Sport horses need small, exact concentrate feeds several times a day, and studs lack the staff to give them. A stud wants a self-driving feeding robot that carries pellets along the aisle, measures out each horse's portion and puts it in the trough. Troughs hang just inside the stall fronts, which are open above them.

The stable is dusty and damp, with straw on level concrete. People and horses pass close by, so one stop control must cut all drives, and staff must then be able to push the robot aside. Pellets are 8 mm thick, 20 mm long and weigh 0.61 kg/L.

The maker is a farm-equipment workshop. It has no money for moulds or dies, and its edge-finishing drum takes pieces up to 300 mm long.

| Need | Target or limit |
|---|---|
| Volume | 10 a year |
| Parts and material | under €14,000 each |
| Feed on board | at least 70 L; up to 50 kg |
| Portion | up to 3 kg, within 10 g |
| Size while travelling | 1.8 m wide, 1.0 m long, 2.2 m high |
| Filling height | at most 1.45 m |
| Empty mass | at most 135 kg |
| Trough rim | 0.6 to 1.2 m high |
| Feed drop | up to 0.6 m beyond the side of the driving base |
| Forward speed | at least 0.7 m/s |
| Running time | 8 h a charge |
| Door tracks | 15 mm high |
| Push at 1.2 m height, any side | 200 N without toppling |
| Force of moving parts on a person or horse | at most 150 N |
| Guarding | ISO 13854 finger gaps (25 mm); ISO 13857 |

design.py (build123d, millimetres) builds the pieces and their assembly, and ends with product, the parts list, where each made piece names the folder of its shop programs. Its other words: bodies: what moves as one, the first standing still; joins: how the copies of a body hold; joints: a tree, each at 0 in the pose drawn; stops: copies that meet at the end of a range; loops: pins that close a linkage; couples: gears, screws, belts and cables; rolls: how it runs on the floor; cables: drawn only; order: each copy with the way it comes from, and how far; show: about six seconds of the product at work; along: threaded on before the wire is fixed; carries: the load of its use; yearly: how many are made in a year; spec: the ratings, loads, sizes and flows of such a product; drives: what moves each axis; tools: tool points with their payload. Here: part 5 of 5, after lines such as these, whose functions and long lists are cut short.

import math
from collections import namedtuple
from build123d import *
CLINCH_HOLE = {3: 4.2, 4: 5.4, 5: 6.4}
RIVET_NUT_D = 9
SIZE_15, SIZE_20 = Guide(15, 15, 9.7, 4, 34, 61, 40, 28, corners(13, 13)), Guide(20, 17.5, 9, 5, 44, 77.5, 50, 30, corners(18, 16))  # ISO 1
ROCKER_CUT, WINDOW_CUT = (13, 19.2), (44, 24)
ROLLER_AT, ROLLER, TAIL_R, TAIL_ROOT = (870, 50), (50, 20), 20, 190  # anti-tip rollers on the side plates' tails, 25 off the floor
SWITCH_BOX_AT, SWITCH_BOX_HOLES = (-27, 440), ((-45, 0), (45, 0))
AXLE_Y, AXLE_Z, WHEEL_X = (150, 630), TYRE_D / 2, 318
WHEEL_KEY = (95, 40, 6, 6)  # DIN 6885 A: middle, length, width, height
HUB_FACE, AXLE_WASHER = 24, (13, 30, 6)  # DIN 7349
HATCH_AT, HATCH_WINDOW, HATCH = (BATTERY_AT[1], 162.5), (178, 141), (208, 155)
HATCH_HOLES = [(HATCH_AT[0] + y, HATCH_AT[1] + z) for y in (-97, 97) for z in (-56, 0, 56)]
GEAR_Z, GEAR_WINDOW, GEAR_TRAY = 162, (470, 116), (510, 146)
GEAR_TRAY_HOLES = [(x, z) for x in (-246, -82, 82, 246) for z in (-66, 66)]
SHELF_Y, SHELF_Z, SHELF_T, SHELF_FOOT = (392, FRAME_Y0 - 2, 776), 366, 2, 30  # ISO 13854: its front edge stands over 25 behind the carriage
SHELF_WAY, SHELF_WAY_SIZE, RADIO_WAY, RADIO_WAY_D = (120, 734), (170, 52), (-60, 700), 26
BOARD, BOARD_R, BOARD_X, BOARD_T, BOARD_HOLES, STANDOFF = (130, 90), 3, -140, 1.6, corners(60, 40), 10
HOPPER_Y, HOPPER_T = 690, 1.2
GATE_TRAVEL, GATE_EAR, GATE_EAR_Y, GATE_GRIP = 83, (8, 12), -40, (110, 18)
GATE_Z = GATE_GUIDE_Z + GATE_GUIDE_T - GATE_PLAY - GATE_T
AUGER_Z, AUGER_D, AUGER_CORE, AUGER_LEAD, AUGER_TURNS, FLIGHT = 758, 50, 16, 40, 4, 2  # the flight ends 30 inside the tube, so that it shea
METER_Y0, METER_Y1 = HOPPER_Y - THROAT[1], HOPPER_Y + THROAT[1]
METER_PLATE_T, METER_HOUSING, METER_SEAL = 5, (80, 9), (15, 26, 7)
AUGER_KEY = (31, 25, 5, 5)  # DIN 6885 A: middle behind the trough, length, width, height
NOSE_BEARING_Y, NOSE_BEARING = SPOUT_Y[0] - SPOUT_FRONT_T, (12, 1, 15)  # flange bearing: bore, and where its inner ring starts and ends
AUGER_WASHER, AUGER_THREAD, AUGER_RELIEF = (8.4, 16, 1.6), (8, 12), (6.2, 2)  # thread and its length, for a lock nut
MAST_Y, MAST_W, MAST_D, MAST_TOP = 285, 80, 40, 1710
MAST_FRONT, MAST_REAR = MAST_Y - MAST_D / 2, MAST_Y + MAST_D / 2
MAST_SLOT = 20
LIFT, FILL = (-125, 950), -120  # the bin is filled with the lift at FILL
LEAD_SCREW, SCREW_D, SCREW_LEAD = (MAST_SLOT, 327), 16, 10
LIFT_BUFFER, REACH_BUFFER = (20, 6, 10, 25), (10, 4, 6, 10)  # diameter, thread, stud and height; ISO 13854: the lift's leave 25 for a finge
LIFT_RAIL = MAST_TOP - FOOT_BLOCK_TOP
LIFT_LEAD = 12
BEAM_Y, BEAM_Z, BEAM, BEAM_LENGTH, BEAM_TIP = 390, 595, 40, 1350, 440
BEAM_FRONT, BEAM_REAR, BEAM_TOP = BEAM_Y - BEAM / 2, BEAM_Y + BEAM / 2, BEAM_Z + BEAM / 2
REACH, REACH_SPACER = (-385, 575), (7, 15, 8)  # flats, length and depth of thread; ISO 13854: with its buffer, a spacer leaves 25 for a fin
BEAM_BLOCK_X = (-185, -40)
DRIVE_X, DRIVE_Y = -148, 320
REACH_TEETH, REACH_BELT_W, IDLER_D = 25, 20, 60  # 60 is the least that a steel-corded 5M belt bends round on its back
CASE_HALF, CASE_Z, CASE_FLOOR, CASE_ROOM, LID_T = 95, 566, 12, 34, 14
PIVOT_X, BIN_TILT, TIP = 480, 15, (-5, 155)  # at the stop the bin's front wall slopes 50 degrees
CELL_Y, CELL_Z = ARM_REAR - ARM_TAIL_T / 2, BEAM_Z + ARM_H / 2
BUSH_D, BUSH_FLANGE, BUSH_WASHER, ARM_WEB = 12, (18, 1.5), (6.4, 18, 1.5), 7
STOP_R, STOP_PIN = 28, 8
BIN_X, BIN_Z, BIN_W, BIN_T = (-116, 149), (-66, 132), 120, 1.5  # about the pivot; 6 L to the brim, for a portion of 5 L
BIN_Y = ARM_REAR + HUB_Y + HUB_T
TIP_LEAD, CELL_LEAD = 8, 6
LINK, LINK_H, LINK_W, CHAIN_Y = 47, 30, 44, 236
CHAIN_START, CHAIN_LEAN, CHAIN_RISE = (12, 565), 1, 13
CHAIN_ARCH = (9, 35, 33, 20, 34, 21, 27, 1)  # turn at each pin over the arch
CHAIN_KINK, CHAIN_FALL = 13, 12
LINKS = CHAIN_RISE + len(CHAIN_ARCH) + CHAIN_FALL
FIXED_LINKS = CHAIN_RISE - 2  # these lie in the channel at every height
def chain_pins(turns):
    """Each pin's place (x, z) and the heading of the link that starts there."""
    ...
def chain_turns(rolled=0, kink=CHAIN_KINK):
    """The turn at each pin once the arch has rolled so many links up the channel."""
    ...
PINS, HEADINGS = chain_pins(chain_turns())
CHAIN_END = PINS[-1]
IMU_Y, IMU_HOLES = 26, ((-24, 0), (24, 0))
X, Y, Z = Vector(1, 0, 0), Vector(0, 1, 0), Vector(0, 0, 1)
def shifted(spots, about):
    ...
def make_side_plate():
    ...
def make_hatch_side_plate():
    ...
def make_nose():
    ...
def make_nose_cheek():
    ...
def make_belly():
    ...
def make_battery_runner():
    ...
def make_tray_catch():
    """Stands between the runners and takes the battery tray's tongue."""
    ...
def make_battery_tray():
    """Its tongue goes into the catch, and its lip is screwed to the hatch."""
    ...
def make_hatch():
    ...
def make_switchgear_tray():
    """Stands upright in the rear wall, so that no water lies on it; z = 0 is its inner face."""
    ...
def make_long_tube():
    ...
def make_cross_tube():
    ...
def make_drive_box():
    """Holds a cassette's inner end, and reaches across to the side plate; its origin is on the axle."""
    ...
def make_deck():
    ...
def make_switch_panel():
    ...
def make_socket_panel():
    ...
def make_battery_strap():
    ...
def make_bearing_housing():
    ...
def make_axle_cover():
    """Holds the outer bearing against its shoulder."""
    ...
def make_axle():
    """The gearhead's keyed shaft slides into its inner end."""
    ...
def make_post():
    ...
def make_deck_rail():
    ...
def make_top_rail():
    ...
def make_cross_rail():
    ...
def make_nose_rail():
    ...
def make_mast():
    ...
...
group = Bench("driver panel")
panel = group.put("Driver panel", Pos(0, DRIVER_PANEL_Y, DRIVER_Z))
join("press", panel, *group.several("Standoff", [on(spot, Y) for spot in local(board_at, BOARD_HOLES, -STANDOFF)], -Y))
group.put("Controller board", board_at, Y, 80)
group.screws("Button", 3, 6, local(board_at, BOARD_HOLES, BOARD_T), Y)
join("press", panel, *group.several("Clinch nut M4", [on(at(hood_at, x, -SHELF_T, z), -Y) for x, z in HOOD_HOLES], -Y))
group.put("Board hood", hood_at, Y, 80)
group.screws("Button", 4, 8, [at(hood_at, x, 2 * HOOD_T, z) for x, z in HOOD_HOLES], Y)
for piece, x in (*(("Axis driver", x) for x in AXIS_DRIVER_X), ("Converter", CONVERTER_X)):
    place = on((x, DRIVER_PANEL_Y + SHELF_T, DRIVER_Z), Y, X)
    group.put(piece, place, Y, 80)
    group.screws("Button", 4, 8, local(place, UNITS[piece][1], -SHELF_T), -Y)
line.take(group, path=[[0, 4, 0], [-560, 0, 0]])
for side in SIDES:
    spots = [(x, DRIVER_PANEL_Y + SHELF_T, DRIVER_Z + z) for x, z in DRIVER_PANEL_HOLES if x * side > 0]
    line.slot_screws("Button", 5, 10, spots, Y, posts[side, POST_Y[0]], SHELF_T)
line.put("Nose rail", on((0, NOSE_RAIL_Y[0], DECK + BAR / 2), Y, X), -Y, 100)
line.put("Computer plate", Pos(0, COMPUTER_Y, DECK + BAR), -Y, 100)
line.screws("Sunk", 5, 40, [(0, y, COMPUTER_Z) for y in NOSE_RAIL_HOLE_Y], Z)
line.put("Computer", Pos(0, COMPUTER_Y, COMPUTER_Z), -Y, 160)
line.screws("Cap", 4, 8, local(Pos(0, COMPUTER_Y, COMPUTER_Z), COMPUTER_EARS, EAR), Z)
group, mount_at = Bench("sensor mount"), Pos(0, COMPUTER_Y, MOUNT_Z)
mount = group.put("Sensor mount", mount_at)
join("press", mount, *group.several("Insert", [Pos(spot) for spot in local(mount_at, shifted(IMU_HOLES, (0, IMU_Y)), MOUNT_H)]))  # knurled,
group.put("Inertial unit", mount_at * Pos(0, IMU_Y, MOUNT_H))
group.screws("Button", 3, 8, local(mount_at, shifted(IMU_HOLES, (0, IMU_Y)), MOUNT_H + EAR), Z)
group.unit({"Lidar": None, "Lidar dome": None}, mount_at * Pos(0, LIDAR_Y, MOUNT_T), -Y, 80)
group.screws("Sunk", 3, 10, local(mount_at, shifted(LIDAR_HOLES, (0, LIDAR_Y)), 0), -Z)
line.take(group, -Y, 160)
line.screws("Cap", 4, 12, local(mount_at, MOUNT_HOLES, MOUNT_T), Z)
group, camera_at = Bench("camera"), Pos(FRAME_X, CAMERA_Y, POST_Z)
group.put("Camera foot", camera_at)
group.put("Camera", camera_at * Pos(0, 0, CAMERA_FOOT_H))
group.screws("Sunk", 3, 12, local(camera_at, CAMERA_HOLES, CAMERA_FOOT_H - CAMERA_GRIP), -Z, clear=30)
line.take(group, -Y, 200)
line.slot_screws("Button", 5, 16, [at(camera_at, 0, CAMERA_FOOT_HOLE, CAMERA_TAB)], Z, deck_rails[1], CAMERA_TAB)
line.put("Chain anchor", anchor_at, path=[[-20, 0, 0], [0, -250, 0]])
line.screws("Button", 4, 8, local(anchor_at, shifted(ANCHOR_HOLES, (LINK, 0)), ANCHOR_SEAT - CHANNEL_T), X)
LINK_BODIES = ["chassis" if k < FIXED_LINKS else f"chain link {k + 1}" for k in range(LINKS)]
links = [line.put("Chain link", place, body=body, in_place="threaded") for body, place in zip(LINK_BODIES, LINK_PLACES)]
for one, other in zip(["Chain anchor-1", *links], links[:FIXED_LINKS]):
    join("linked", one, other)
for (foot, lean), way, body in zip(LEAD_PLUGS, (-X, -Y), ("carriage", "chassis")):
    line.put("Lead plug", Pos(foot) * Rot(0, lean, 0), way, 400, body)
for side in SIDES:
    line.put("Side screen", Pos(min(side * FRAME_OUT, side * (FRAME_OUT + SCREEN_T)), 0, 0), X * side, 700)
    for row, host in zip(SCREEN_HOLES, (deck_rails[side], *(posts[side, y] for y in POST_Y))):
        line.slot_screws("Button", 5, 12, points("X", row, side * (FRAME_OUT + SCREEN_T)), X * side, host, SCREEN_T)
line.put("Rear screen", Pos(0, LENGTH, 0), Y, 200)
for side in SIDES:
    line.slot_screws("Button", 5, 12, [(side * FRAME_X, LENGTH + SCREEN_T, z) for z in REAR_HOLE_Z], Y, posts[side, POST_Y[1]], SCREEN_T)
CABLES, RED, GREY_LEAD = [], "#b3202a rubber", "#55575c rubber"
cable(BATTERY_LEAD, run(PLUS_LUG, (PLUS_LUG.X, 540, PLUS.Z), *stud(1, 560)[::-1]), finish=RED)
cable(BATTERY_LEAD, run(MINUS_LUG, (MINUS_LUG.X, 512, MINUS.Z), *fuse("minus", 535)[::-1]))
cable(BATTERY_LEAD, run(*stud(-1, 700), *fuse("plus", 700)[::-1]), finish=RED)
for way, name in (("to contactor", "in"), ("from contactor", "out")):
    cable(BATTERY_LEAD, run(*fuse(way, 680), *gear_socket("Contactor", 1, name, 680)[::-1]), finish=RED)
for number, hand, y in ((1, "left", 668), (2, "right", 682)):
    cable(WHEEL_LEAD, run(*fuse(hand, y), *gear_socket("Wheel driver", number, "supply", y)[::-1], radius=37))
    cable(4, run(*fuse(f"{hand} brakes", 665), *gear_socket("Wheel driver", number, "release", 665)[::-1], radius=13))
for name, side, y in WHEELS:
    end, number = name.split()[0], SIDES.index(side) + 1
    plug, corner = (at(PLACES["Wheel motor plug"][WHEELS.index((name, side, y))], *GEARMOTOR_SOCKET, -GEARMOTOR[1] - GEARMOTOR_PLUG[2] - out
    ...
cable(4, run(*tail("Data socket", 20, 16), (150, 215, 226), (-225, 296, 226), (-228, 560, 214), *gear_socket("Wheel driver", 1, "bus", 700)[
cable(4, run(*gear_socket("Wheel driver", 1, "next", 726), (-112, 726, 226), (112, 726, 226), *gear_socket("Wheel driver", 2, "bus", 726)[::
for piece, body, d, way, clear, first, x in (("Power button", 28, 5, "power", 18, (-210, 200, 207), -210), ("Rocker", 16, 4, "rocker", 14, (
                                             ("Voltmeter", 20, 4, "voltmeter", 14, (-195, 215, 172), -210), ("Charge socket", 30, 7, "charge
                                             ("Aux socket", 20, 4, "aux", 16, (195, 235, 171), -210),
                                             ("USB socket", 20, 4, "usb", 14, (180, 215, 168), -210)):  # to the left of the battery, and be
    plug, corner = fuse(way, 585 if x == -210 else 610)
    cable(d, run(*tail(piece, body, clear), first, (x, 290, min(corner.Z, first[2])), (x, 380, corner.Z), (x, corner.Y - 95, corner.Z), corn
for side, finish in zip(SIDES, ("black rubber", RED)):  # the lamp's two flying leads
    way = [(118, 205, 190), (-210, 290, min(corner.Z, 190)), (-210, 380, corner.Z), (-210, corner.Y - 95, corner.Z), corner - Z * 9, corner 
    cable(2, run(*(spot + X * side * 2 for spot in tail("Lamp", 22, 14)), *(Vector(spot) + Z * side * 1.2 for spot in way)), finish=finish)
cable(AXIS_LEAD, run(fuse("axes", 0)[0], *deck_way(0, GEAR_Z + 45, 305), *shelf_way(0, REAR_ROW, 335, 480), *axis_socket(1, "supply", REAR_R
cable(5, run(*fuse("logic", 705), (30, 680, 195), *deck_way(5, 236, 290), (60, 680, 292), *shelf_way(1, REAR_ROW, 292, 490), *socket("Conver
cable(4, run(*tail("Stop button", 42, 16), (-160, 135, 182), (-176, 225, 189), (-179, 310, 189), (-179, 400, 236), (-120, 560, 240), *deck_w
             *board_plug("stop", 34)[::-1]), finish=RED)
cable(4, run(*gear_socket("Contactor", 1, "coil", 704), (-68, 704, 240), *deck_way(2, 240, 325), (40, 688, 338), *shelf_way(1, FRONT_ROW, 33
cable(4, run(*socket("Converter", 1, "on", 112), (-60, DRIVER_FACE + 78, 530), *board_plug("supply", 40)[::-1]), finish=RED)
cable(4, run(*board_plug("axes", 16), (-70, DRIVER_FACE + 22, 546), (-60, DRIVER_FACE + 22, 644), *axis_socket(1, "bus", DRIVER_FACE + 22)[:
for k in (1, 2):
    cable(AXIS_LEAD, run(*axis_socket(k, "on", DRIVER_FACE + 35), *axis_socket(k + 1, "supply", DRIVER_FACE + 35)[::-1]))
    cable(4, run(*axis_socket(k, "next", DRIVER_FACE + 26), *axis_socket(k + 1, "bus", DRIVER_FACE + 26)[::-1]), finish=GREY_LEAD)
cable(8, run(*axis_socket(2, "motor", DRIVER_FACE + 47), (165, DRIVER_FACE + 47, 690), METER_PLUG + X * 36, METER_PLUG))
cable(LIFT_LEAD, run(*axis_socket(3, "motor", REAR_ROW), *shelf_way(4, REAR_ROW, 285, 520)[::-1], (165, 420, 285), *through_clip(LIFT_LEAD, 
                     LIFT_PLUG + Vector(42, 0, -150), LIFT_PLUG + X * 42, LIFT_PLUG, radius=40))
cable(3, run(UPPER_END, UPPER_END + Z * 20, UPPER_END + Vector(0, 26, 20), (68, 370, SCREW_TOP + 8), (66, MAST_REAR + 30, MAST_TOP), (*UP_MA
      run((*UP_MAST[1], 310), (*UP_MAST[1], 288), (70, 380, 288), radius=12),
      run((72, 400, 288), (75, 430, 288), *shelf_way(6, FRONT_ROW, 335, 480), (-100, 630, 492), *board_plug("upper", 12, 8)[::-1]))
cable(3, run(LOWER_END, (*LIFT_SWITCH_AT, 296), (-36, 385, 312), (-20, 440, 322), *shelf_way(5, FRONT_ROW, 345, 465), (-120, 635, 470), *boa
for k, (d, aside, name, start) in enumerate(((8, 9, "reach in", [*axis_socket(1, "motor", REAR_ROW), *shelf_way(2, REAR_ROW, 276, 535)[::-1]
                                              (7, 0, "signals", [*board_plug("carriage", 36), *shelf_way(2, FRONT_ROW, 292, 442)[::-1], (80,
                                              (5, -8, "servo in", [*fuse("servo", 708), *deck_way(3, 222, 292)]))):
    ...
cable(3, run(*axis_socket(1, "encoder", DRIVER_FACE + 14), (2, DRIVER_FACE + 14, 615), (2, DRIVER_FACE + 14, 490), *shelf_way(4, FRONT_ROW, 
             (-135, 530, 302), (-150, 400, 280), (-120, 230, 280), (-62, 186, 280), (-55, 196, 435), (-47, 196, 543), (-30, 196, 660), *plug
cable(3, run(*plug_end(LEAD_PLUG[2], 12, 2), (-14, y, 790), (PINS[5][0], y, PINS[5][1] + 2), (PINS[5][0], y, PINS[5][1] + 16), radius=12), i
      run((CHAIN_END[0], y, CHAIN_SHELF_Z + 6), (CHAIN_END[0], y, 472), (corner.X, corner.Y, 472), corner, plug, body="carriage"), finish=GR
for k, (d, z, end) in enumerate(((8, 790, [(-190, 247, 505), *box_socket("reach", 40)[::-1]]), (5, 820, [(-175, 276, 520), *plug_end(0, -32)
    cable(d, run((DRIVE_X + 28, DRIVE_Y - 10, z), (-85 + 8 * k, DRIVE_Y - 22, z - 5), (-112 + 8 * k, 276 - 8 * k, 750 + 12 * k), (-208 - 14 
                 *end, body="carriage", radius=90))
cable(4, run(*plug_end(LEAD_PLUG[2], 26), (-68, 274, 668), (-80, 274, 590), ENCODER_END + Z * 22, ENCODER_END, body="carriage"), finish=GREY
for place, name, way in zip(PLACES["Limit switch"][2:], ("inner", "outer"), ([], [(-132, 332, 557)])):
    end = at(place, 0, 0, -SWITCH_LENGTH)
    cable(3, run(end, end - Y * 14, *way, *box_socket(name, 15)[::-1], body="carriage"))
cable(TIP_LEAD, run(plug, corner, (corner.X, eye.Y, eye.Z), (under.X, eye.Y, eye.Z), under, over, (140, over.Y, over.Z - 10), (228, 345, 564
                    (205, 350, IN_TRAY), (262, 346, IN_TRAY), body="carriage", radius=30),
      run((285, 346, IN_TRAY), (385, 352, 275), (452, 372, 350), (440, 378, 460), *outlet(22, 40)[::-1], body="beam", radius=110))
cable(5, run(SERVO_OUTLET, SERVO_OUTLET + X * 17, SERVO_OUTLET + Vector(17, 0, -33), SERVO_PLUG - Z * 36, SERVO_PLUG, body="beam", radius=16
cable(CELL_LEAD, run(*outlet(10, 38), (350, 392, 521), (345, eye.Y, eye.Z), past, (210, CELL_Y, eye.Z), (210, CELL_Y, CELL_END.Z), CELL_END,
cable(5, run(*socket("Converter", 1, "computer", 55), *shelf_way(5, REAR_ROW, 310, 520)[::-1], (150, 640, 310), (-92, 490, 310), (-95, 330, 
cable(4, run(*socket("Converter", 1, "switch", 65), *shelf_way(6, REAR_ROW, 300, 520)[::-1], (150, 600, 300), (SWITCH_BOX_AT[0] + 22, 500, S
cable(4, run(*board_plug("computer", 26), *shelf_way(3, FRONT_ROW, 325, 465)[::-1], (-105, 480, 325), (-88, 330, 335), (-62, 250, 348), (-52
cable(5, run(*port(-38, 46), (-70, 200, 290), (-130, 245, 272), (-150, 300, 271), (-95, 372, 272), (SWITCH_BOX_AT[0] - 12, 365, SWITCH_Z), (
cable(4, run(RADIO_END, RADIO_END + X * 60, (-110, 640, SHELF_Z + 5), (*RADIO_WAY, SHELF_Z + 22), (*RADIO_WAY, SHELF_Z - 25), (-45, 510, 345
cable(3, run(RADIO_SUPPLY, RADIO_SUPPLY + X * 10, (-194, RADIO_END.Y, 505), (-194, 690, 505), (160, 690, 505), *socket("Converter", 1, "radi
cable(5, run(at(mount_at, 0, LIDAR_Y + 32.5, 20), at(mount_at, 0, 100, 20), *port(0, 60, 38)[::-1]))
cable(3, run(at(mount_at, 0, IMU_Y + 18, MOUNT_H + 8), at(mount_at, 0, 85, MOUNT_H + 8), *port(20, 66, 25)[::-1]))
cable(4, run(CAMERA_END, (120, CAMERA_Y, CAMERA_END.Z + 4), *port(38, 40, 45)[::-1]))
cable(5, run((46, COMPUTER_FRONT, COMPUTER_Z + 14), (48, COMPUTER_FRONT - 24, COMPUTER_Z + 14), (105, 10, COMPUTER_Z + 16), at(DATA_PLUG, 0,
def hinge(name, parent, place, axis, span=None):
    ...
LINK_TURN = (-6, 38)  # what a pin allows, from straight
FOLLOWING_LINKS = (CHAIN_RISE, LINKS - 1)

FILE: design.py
JOINTS = [
    *[hinge(f"{name} wheel", "chassis", (side * WHEEL_X, y, AXLE_Z), X) for name, side, y in WHEELS],
    *[hinge(name, "chassis", (side * ROLLER_X, *ROLLER_AT), X) for name, side in ROLLERS],
    {"name": "lift", "type": "slide", "on": "chassis", "moves": "carriage", "at": [-MAST_SLOT, MAST_REAR + SIZE_20.rail_h / 2, BEAM_Z], "axis": list(Z), "range": list(LIFT)},
    hinge("lift screw", "chassis", (*LEAD_SCREW, MAST_TOP), Z),
    {"name": "reach", "type": "slide", "on": "carriage", "moves": "beam", "at": [sum(BEAM_BLOCK_X) / 2, BEAM_Y, BEAM_TOP + SIZE_15.rail_h / 2], "axis": list(X), "range": list(REACH), "after": {"tip": BIN_TILT, "lift": FILL}},
    hinge("reach pulley", "carriage", (DRIVE_X, DRIVE_Y, BEAM_Z), Z),
    *[hinge(f"idler {k + 1}", "carriage", (DRIVE_X + x, DRIVE_Y + y, BEAM_Z), Z) for k, (x, y) in enumerate(IDLERS)],
    {**hinge("tip", "beam", (PIVOT_X, CELL_Y, BEAM_Z), Y, TIP), "moves": "bin"},
    hinge("auger", "chassis", (0, METER_Y1, AUGER_Z), Y),
    {"name": "gate", "type": "slide", "on": "chassis", "moves": "gate", "at": [0, HOPPER_Y, GATE_Z], "axis": list(Y), "range": [0, GATE_TRAVEL], "holds_by": ["Gate felt-1", "Gate-1"]},
    *[{**hinge(LINK_BODIES[k], LINK_BODIES[k - 1], (PINS[k][0], CHAIN_Y, PINS[k][1]), -Y, [limit - chain_turns()[k] for limit in LINK_TURN]), "limp": k not in FOLLOWING_LINKS}
      for k in range(FIXED_LINKS, LINKS)],
]
COUPLES = [
    {"follows": "lift screw", "drive": "lift", "ratio": -360 / SCREW_LEAD, "between": ["Ball screw-1", "Ball nut-1"], "unit": True},
    *[{"follows": f"idler {k}", "drive": "reach", "between": [f"Idler-{k}", "Reach belt-1"], "friction": True} for k in (1, 2)],
    {"follows": "reach pulley", "drive": "idler 1", "between": ["Reach pulley-1", "Idler-1"], "belt": "Belt bight-1", "crossed": True},
]
DRIVES = [
    *[{"joint": f"{name} wheel", "by": [f"Wheel motor-{k}", f"Wheel motor shaft-{k}"], "rated": 32, "peak": 60, "speed": 360, "brake": True} for k, (name, _, _) in enumerate(WHEELS, 1)],
    {"joint": "lift", "by": ["Lift motor-1", "Lift motor shaft-1"], "rated": 320, "peak": 320, "speed": 150, "brake": True},  # the driver's limit; the motor is rated for 360 N
    {"joint": "reach", "by": ["Reach reducer-1", "Reach motor shaft-1"], "rated": 100, "peak": 135, "speed": 250},
    {"joint": "tip", "by": ["Bin servo-1", "Bin servo shaft-1"], "rated": 8, "peak": 12, "speed": 60, "brake": True},
    {"joint": "auger", "by": ["Meter reducer-1", "Meter motor shaft-1"], "rated": 7, "peak": 10, "speed": 360},
]


def raised(rolled):
    """The lift's height, and the chain's shape, when the arch has rolled so many links."""
    fall = (CHAIN_FALL - rolled) * LINK
    pins, headings = chain_pins(chain_turns(rolled))
    kink = math.degrees(math.asin((CHAIN_END[0] - pins[CHAIN_RISE + rolled + len(CHAIN_ARCH)][0]) / fall)) + 270 - headings[CHAIN_RISE + rolled + len(CHAIN_ARCH) - 1]
    turns = chain_turns(rolled, kink)
    links = {LINK_BODIES[k]: turns[k] - chain_turns()[k] for k in range(FIXED_LINKS, LINKS) if k not in FOLLOWING_LINKS}
    return {"lift": chain_pins(turns)[0][-1][1] - CHAIN_END[1], **links}


def lowered_to_fill():
    above, below = raised(-1), raised(-2)
    share = (FILL - above["lift"]) / (below["lift"] - above["lift"])
    return {name: above[name] + share * (below[name] - above[name]) for name in above}


SHOW = [
    {"move": {"tip": BIN_TILT, **raised(-1)}, "seconds": 0.4, "steady": True},
    {"move": lowered_to_fill(), "seconds": 0.15, "steady": True},
    {"move": {"reach": REACH[0], "roll": 300}, "seconds": 1.2},
    {"move": {"auger": 1080}, "seconds": 1, "steady": True},
    {"move": {"reach": 60}, "seconds": 0.9},
    *[{"move": raised(rolled), "seconds": 0.18, "steady": True} for rolled in range(-1, 7)],
    {"move": {"reach": REACH[1]}, "seconds": 0.9},
    {"move": {"tip": TIP[1]}, "seconds": 0.9},
    {"move": {"tip": BIN_TILT}, "seconds": 0.6},
]


def copies(piece, shape=None):
    shape = shape or make_screw(*SCREWS[piece])
    return [place * shape for place in PLACES[piece]]


if __name__ == "__main__":
    assembly = Compound(children=[
        *copies("Belly", make_belly()),  # Belly
        *copies("Side plate", make_side_plate()),  # Side plate
        *copies("Hatch side plate", make_hatch_side_plate()),  # Hatch side plate
        *copies("Drive box", make_drive_box()),  # Drive box
        *copies("Battery runner", make_battery_runner()),  # Battery runner
        *copies("Tray catch", make_tray_catch()),  # Tray catch
        *copies("Nose", make_nose()),  # Nose
        *copies("Nose cheek", make_nose_cheek()),  # Nose cheek
        *copies("Cross tube", make_cross_tube()),  # Cross tube
        *copies("Long tube", make_long_tube()),  # Long tube
        *copies("Bearing housing", make_bearing_housing()),  # Bearing housing
        *copies("Axle cover", make_axle_cover()),  # Axle cover
        *copies("Axle", make_axle()),  # Axle
        *copies("Switchgear tray", make_switchgear_tray()),  # Switchgear tray
        *copies("Battery tray", make_battery_tray()),  # Battery tray
        *copies("Battery strap", make_battery_strap()),  # Battery strap
        *copies("Hatch", make_hatch()),  # Hatch
        *copies("Switch panel", make_switch_panel()),  # Switch panel
        *copies("Socket panel", make_socket_panel()),  # Socket panel
        *copies("Deck", make_deck()),  # Deck
        *copies("Deck rail", make_deck_rail()),  # Deck rail
        *copies("Post", make_post()),  # Post
        *copies("Top rail", make_top_rail()),  # Top rail
        *copies("Cross rail", make_cross_rail()),  # Cross rail
        *copies("Shelf", make_shelf()),  # Shelf
        *copies("Lead tray", make_lead_tray()),  # Lead tray
        *copies("Mast", make_mast()),  # Mast
        *copies("Foot plate", make_foot_plate()),  # Foot plate
        *copies("Gusset", make_gusset()),  # Gusset
        *copies("Mast nut strip", make_mast_nut_strip()),  # Mast nut strip
        *copies("Foot block", make_foot_block()),  # Foot block
        *copies("Nut housing", make_nut_housing()),  # Nut housing
        *copies("Mast head", make_mast_head()),  # Mast head
        *copies("Screw cover", make_screw_cover()),  # Screw cover
        *copies("Bearing cover", make_bearing_cover()),  # Bearing cover
        *copies("Coupling housing", make_coupling_housing()),  # Coupling housing
        *copies("Cable clip", make_cable_clip()),  # Cable clip
        *copies("Chain channel", make_chain_channel()),  # Chain channel
        *copies("Carriage plate", make_carriage_plate()),  # Carriage plate
        *copies("Saddle", make_saddle()),  # Saddle
        *copies("Pulley case", make_pulley_case()),  # Pulley case
        *copies("Pulley shaft", make_pulley_shaft()),  # Pulley shaft
        *copies("Pulley lid", make_pulley_lid()),  # Pulley lid
        *copies("Block spacer", make_block_spacer()),  # Block spacer
        *copies("Chain bracket", make_chain_bracket()),  # Chain bracket
        *copies("Beam", make_beam()),  # Beam
        *copies("Beam nut strip", make_beam_nut_strip()),  # Beam nut strip
        *copies("Belt anchor", make_belt_anchor()),  # Belt anchor
        *copies("Belt clamp", make_belt_clamp()),  # Belt clamp
        *copies("End plate", make_end_plate()),  # End plate
        *copies("Cell bracket", make_cell_bracket()),  # Cell bracket
        *copies("Tip arm", make_tip_arm()),  # Tip arm
        *copies("Bearing spacer", make_bearing_spacer()),  # Bearing spacer
        *copies("Bin hub", make_bin_hub()),  # Bin hub
        *copies("Bin front wall", make_bin_front_wall()),  # Bin front wall

        *copies("Bin wrap", make_bin_wrap()),  # Bin wrap
        *copies("Bin rear wall", make_bin_rear_wall()),  # Bin rear wall
        *copies("Cell seat", make_cell_seat()),  # Cell seat
        *copies("Cell spacer", make_cell_spacer()),  # Cell spacer
        *copies("Stop bush", make_stop_bush()),  # Stop bush
        *copies("Top plate", make_top_plate()),  # Top plate
        *copies("Trough", make_trough()),  # Trough
        *copies("Trough front", make_trough_front()),  # Trough front
        *copies("Trough rear", make_trough_rear()),  # Trough rear
        *copies("Outlet tube", make_outlet_tube()),  # Outlet tube
        *copies("Meter housing", make_meter_housing()),  # Meter housing
        *copies("Auger shaft", make_auger_shaft()),  # Auger shaft
        *copies("Spout wrap", make_spout_wrap()),  # Spout wrap
        *copies("Spout front", make_spout_front()),  # Spout front
        *copies("Spout rear", make_spout_rear()),  # Spout rear
        *copies("Gate", make_gate()),  # Gate
        *copies("Gate guide", make_gate_guide()),  # Gate guide
        *copies("Hopper flange", make_hopper_flange()),  # Hopper flange
        *copies("Hopper long wall", make_hopper_long_wall()),  # Hopper long wall
        *copies("Hopper short wall", make_hopper_short_wall()),  # Hopper short wall
        *copies("Hopper grid", make_hopper_grid()),  # Hopper grid
        *copies("Plaque", make_plaque()),  # Plaque
        *copies("Corner guard", make_corner_guard()),  # Corner guard
        *copies("Driver panel", make_driver_panel()),  # Driver panel
        *copies("Controller board", make_controller_board()),  # Controller board
        *copies("Board hood", make_board_hood()),  # Board hood
        *copies("Nose rail", make_nose_rail()),  # Nose rail
        *copies("Computer plate", make_computer_plate()),  # Computer plate
        *copies("Sensor mount", make_sensor_mount()),  # Sensor mount
        *copies("Camera foot", make_camera_foot()),  # Camera foot
        *copies("Side screen", make_side_screen()),  # Side screen
        *copies("Rear screen", make_rear_screen()),  # Rear screen
        *copies("Clinch nut M5", make_clinch_nut(5, 8.7, 2)),  # Clinch nut M5
        *copies("Clinch nut M3", make_clinch_nut(3, 6.3, 1.5)),  # Clinch nut M3
        *copies("Rivet nut", make_sleeve(6, RIVET_NUT_D, 12, -12)),  # Rivet nut
        *copies("Bearing 6004 inner", make_ring(6004, "inner")),  # Bearing 6004 inner
        *copies("Bearing 6004 outer", make_ring(6004, "outer")),  # Bearing 6004 outer
        *copies("Bearing 6805 inner", make_ring(6805, "inner")),  # Bearing 6805 inner
        *copies("Bearing 6805 outer", make_ring(6805, "outer")),  # Bearing 6805 outer
        *copies("Wheel motor", make_wheel_motor()),  # Wheel motor
        *copies("Wheel motor shaft", make_wheel_motor_shaft()),  # Wheel motor shaft
        *copies("Wheel motor plug", make_wheel_motor_plug()),  # Wheel motor plug
        *copies("Roller", make_roller()),  # Roller
        *copies("Roller bolt", make_shoulder_bolt()),  # Roller bolt
        *copies("Lock nut M8", make_nut(8, 13, 6.8, 2.4)),  # Lock nut M8
        *copies("Wheel key", make_key(*WHEEL_KEY[1:])),  # Wheel key
        *copies("Rim", make_rim()),  # Rim
        *copies("Tyre", make_tyre()),  # Tyre
        *copies("Axle washer", make_sleeve(*AXLE_WASHER)),  # Axle washer
        *copies("Axle nut", make_nut(12, 18, 10.8, 3.6)),  # Axle nut
        *copies("Isolator", make_isolator()),  # Isolator
        *copies("Panel nut M22", make_nut(22, 25, 4)),  # Panel nut M22
        *copies("Wheel driver", make_unit(*UNITS["Wheel driver"])),  # Wheel driver
        *copies("Contactor", make_unit(*UNITS["Contactor"])),  # Contactor
        *copies("Fuse box", make_unit(*UNITS["Fuse box"])),  # Fuse box
        *copies("Battery pad", make_battery_pad()),  # Battery pad
        *copies("Battery", make_battery()),  # Battery
        *copies("Terminal fuse", make_terminal_fuse()),  # Terminal fuse
        *copies("Hatch gasket", make_gasket(HATCH, HATCH_WINDOW, shifted(HATCH_HOLES, (-HATCH_AT[0], -HATCH_AT[1])))),  # Hatch gasket
        *copies("Tray gasket", make_gasket(GEAR_TRAY, GEAR_WINDOW, GEAR_TRAY_HOLES)),  # Tray gasket
        *copies("Stop button", make_panel_device(22, 29, 18, 42)),  # Stop button
        *copies("Stop mushroom", make_stop_mushroom()),  # Stop mushroom
        *copies("Power button", make_panel_device(16, 21, 8, 28)),  # Power button
        *copies("Panel nut M16", make_nut(16, 19, 4)),  # Panel nut M16
        *copies("Rocker", make_snap_in(ROCKER_CUT, 6, 16)),  # Rocker
        *copies("Voltmeter", make_snap_in(WINDOW_CUT, 3, 20)),  # Voltmeter
        *copies("Charge socket", make_panel_device(22, 28, 12, 30)),  # Charge socket
        *copies("Data socket", make_panel_device(16, 21, 8, 20)),  # Data socket
        *copies("Aux socket", make_panel_device(16, 23, 18, 20)),  # Aux socket
        *copies("Lamp", make_panel_device(16, 19, 3, 22)),  # Lamp
        *copies("USB socket", make_snap_in(WINDOW_CUT, 5, 20)),  # USB socket
        *copies("Data plug", make_data_plug()),  # Data plug
        *copies("Plug boot", make_plug_boot()),  # Plug boot
        *copies("Deck grommet", make_deck_grommet()),  # Deck grommet
        *copies("Network switch", make_eared_box((76, 46, 38), SWITCH_BOX_HOLES, 4, 14)),  # Network switch
        *copies("Corner bracket", make_corner_bracket()),  # Corner bracket
        *copies("Slot nut M6", make_slot_nut(6)),  # Slot nut M6
        *copies("Shelf grommet", make_shelf_grommet()),  # Shelf grommet
        *copies("Radio grommet", make_grommet(RADIO_WAY_D, SHELF_T, 0.8)),  # Radio grommet
        *copies("Slot nut M5", make_slot_nut(5)),  # Slot nut M5
        *copies("Radio", make_radio()),  # Radio
        *copies("Lift rail", make_rail(LIFT_RAIL, SIZE_20)),  # Lift rail
        *copies("Lift block", make_guide_block(SIZE_20)),  # Lift block
        *copies("Bearing 6000 inner", make_ring(6000, "inner")),  # Bearing 6000 inner
        *copies("Bearing 6000 outer", make_ring(6000, "outer")),  # Bearing 6000 outer
        *copies("Limit switch", make_limit_switch()),  # Limit switch
        *copies("Switch nut", make_nut(8, 13, 4)),  # Switch nut
        *copies("Lift buffer", make_buffer(*LIFT_BUFFER)),  # Lift buffer
        *copies("Ball screw", make_ball_screw()),  # Ball screw
        *copies("Ball nut", make_ball_nut()),  # Ball nut
        *copies("Bearing 6001 inner", make_ring(6001, "inner")),  # Bearing 6001 inner
        *copies("Bearing 6001 outer", make_ring(6001, "outer")),  # Bearing 6001 outer
        *copies("Lock nut", make_lock_nut()),  # Lock nut
        *copies("Coupling", make_coupling()),  # Coupling
        *copies("Lift motor", make_lift_motor()),  # Lift motor
        *copies("Lift motor shaft", make_motor_shaft()),  # Lift motor shaft
        *copies("P-clip 12", make_p_clip(LIFT_LEAD)),  # P-clip 12
        *copies("Idler pin", make_dowel(8, 60)),  # Idler pin
        *copies("Idler sleeve", make_sleeve(8, 12, CASE_ROOM)),  # Idler sleeve
        *copies("Idler", make_sleeve(12.1, IDLER_D, 24, 5)),  # Idler
        *copies("Reach pulley", make_reach_pulley()),  # Reach pulley
        *copies("Belt bight", make_belt_bight()),  # Belt bight
        *copies("Reach reducer", make_reducer()),  # Reach reducer
        *copies("Reach stepper", make_stepper(REDUCER_LENGTH)),  # Reach stepper
        *copies("Reach encoder", make_encoder(REDUCER_LENGTH)),  # Reach encoder
        *copies("Reach motor shaft", make_motor_shaft()),  # Reach motor shaft
        *copies("Reach spacer", make_reach_spacer()),  # Reach spacer
        *copies("Reach buffer", make_buffer(*REACH_BUFFER)),  # Reach buffer
        *copies("P-clip 8", make_p_clip(TIP_LEAD)),  # P-clip 8
        *copies("P-clip 6", make_p_clip(CELL_LEAD)),  # P-clip 6
        *copies("Splitter", make_splitter()),  # Splitter
        *copies("Plug box", make_plug_box()),  # Plug box
        *copies("Chain end", make_chain_end()),  # Chain end
        *copies("Beam rail", make_rail(BEAM_LENGTH, SIZE_15)),  # Beam rail
        *copies("Beam block", make_guide_block(SIZE_15)),  # Beam block
        *copies("Reach belt", make_reach_belt()),  # Reach belt
        *copies("Nut M6", make_nut(6, 10, 5.2)),  # Nut M6
        *copies("Bearing 6903 inner", make_ring(6903, "inner")),  # Bearing 6903 inner
        *copies("Bearing 6903 outer", make_ring(6903, "outer")),  # Bearing 6903 outer
        *copies("Stop pin", make_dowel(STOP_PIN, 30)),  # Stop pin
        *copies("Bin servo", make_bin_servo()),  # Bin servo
        *copies("Bin servo shaft", make_bin_servo_shaft()),  # Bin servo shaft
        *copies("Hub washer", make_sleeve(4.3, 12, 1)),  # Hub washer
        *copies("Load cell", make_load_cell()),  # Load cell
        *copies("Clinch nut M4", make_clinch_nut(4, 7.9, 2)),  # Clinch nut M4
        *copies("Bush washer", make_sleeve(*BUSH_WASHER)),  # Bush washer
        *copies("Flange nut", make_flange_nut()),  # Flange nut
        *copies("Lip seal", make_sleeve(*METER_SEAL)),  # Lip seal
        *copies("Auger flight", make_flight()),  # Auger flight
        *copies("Auger key", make_key(*AUGER_KEY[1:])),  # Auger key
        *copies("Auger washer", make_sleeve(*AUGER_WASHER)),  # Auger washer
        *copies("Flange bearing", make_flange_bearing()),  # Flange bearing
        *copies("Flange bearing ring", make_sleeve(NOSE_BEARING[0], NOSE_BEARING_RING, NOSE_BEARING[2] - NOSE_BEARING[1], NOSE_BEARING[1])),  # Flange bearing ring
        *copies("Gate felt", make_gate_felt()),  # Gate felt
        *copies("Meter reducer", make_flat_gearhead()),  # Meter reducer
        *copies("Meter stepper", make_stepper(0)),  # Meter stepper
        *copies("Meter encoder", make_encoder(0)),  # Meter encoder
        *copies("Meter motor shaft", make_hollow_shaft()),  # Meter motor shaft
        *copies("Lock nut M6", make_nut(6, 10, 5.2, 1.8)),  # Lock nut M6
        *copies("Standoff", make_sleeve(3, CLINCH_HOLE[3], STANDOFF)),  # Standoff
        *copies("Axis driver", make_unit(*UNITS["Axis driver"])),  # Axis driver
        *copies("Converter", make_unit(*UNITS["Converter"])),  # Converter
        *copies("Computer", make_computer()),  # Computer
        *copies("Insert", make_sleeve(3, 4, 5, -5)),  # Insert
        *copies("Inertial unit", make_eared_box((38, 36, 16), IMU_HOLES, 3)),  # Inertial unit
        *copies("Lidar", make_lidar()),  # Lidar
        *copies("Lidar dome", make_lidar_dome()),  # Lidar dome
        *copies("Camera", make_camera()),  # Camera
        *copies("Chain anchor", make_chain_anchor()),  # Chain anchor
        *copies("Chain link", make_chain_link()),  # Chain link
        *copies("Lead plug", make_lead_plug()),  # Lead plug
        *copies("Button screw M3x6"),  # Button screw M3x6
        *copies("Button screw M3x8"),  # Button screw M3x8
        *copies("Button screw M4x8"),  # Button screw M4x8
        *copies("Button screw M4x10"),  # Button screw M4x10
        *copies("Button screw M4x12"),  # Button screw M4x12
        *copies("Button screw M5x8"),  # Button screw M5x8
        *copies("Button screw M5x10"),  # Button screw M5x10
        *copies("Button screw M5x12"),  # Button screw M5x12
        *copies("Button screw M5x16"),  # Button screw M5x16
        *copies("Button screw M6x10"),  # Button screw M6x10
        *copies("Button screw M6x12"),  # Button screw M6x12
        *copies("Button screw M6x16"),  # Button screw M6x16
        *copies("Button screw M6x35"),  # Button screw M6x35
        *copies("Cap screw M4x8"),  # Cap screw M4x8
        *copies("Cap screw M4x12"),  # Cap screw M4x12
        *copies("Cap screw M4x20"),  # Cap screw M4x20
        *copies("Cap screw M4x50"),  # Cap screw M4x50
        *copies("Cap screw M5x12"),  # Cap screw M5x12
        *copies("Cap screw M5x20"),  # Cap screw M5x20
        *copies("Cap screw M5x25"),  # Cap screw M5x25
        *copies("Cap screw M5x40"),  # Cap screw M5x40
        *copies("Cap screw M5x75"),  # Cap screw M5x75
        *copies("Cap screw M5x90"),  # Cap screw M5x90
        *copies("Cap screw M6x10"),  # Cap screw M6x10
        *copies("Cap screw M6x12"),  # Cap screw M6x12
        *copies("Cap screw M6x16"),  # Cap screw M6x16
        *copies("Cap screw M6x20"),  # Cap screw M6x20
        *copies("Cap screw M6x22"),  # Cap screw M6x22
        *copies("Cap screw M6x25"),  # Cap screw M6x25
        *copies("Cap screw M6x30"),  # Cap screw M6x30
        *copies("Cap screw M6x35"),  # Cap screw M6x35
        *copies("Cap screw M6x60"),  # Cap screw M6x60
        *copies("Cap screw M8x40"),  # Cap screw M8x40
        *copies("Cap screw M8x45"),  # Cap screw M8x45
        *copies("Set screw M5x6"),  # Set screw M5x6
        *copies("Set screw M5x8"),  # Set screw M5x8
        *copies("Sunk screw M3x10"),  # Sunk screw M3x10
        *copies("Sunk screw M3x12"),  # Sunk screw M3x12
        *copies("Sunk screw M4x8"),  # Sunk screw M4x8
        *copies("Sunk screw M4x10"),  # Sunk screw M4x10
        *copies("Sunk screw M5x20"),  # Sunk screw M5x20
        *copies("Sunk screw M5x35"),  # Sunk screw M5x35
        *copies("Sunk screw M5x40"),  # Sunk screw M5x40
        *copies("Sunk screw M6x20"),  # Sunk screw M6x20
        *copies("Sunk screw M8x25"),  # Sunk screw M8x25
        *copies("Sunk screw M8x30"),  # Sunk screw M8x30
    ])

product = {
    "name": "Horse stable feeding robot",
    "yearly": 10,
    "pieces": PIECES,
    "bodies": BODIES,
    "joins": JOINS,
    "joints": JOINTS,
    "couples": COUPLES,
    "loops": [{"between": [LINK_BODIES[-1], "carriage"], "at": [CHAIN_END[0], CHAIN_Y, CHAIN_END[1]], "axis": list(Y)}],
    "stops": [
        {"joint": "lift", "at": LIFT[0], "between": ["Block spacer-1", "Lift buffer-1"]},
        {"joint": "lift", "at": LIFT[1], "between": ["Block spacer-2", "Lift buffer-2"]},
        *[{"joint": "reach", "at": end, "between": [clamp, buffer]} for end, clamp, buffer in zip(REACH, clamps, reach_buffers)],
        *[{"joint": "tip", "at": end, "between": ["Bin hub-1", "Stop pin-1"]} for end in TIP],
        *[{"joint": "gate", "at": end, "between": ["Gate-1", "Gate guide-1"]} for end in (0, GATE_TRAVEL)],
    ],
    "drives": DRIVES,
    "tools": [{"on": "Bin wrap-1", "at": list(at(tilted, sum(BIN_X) / 2, BIN_Y + BIN_W / 2, 0)), "payload_kg": 3}],
    "rolls": {"along": list(-Y), "wheels": [[f"{name} wheel", f"Tyre-{k}"] for k, (name, _, _) in enumerate(WHEELS, 1)]},
    "carries": [{"on": [f"Hopper {kind} wall-{k}" for kind in ("long", "short") for k in (1, 2)], "newtons": 500}, {"on": ["Bin wrap-1"], "newtons": 30}],  # 82 L of pellets, and one portion
    "cables": CABLES,
    "order": ORDER,
    "show": SHOW,
    "spec": {"grams": 106000, "volts": 25.6, "watts": 120, "run_hours": 8},
}
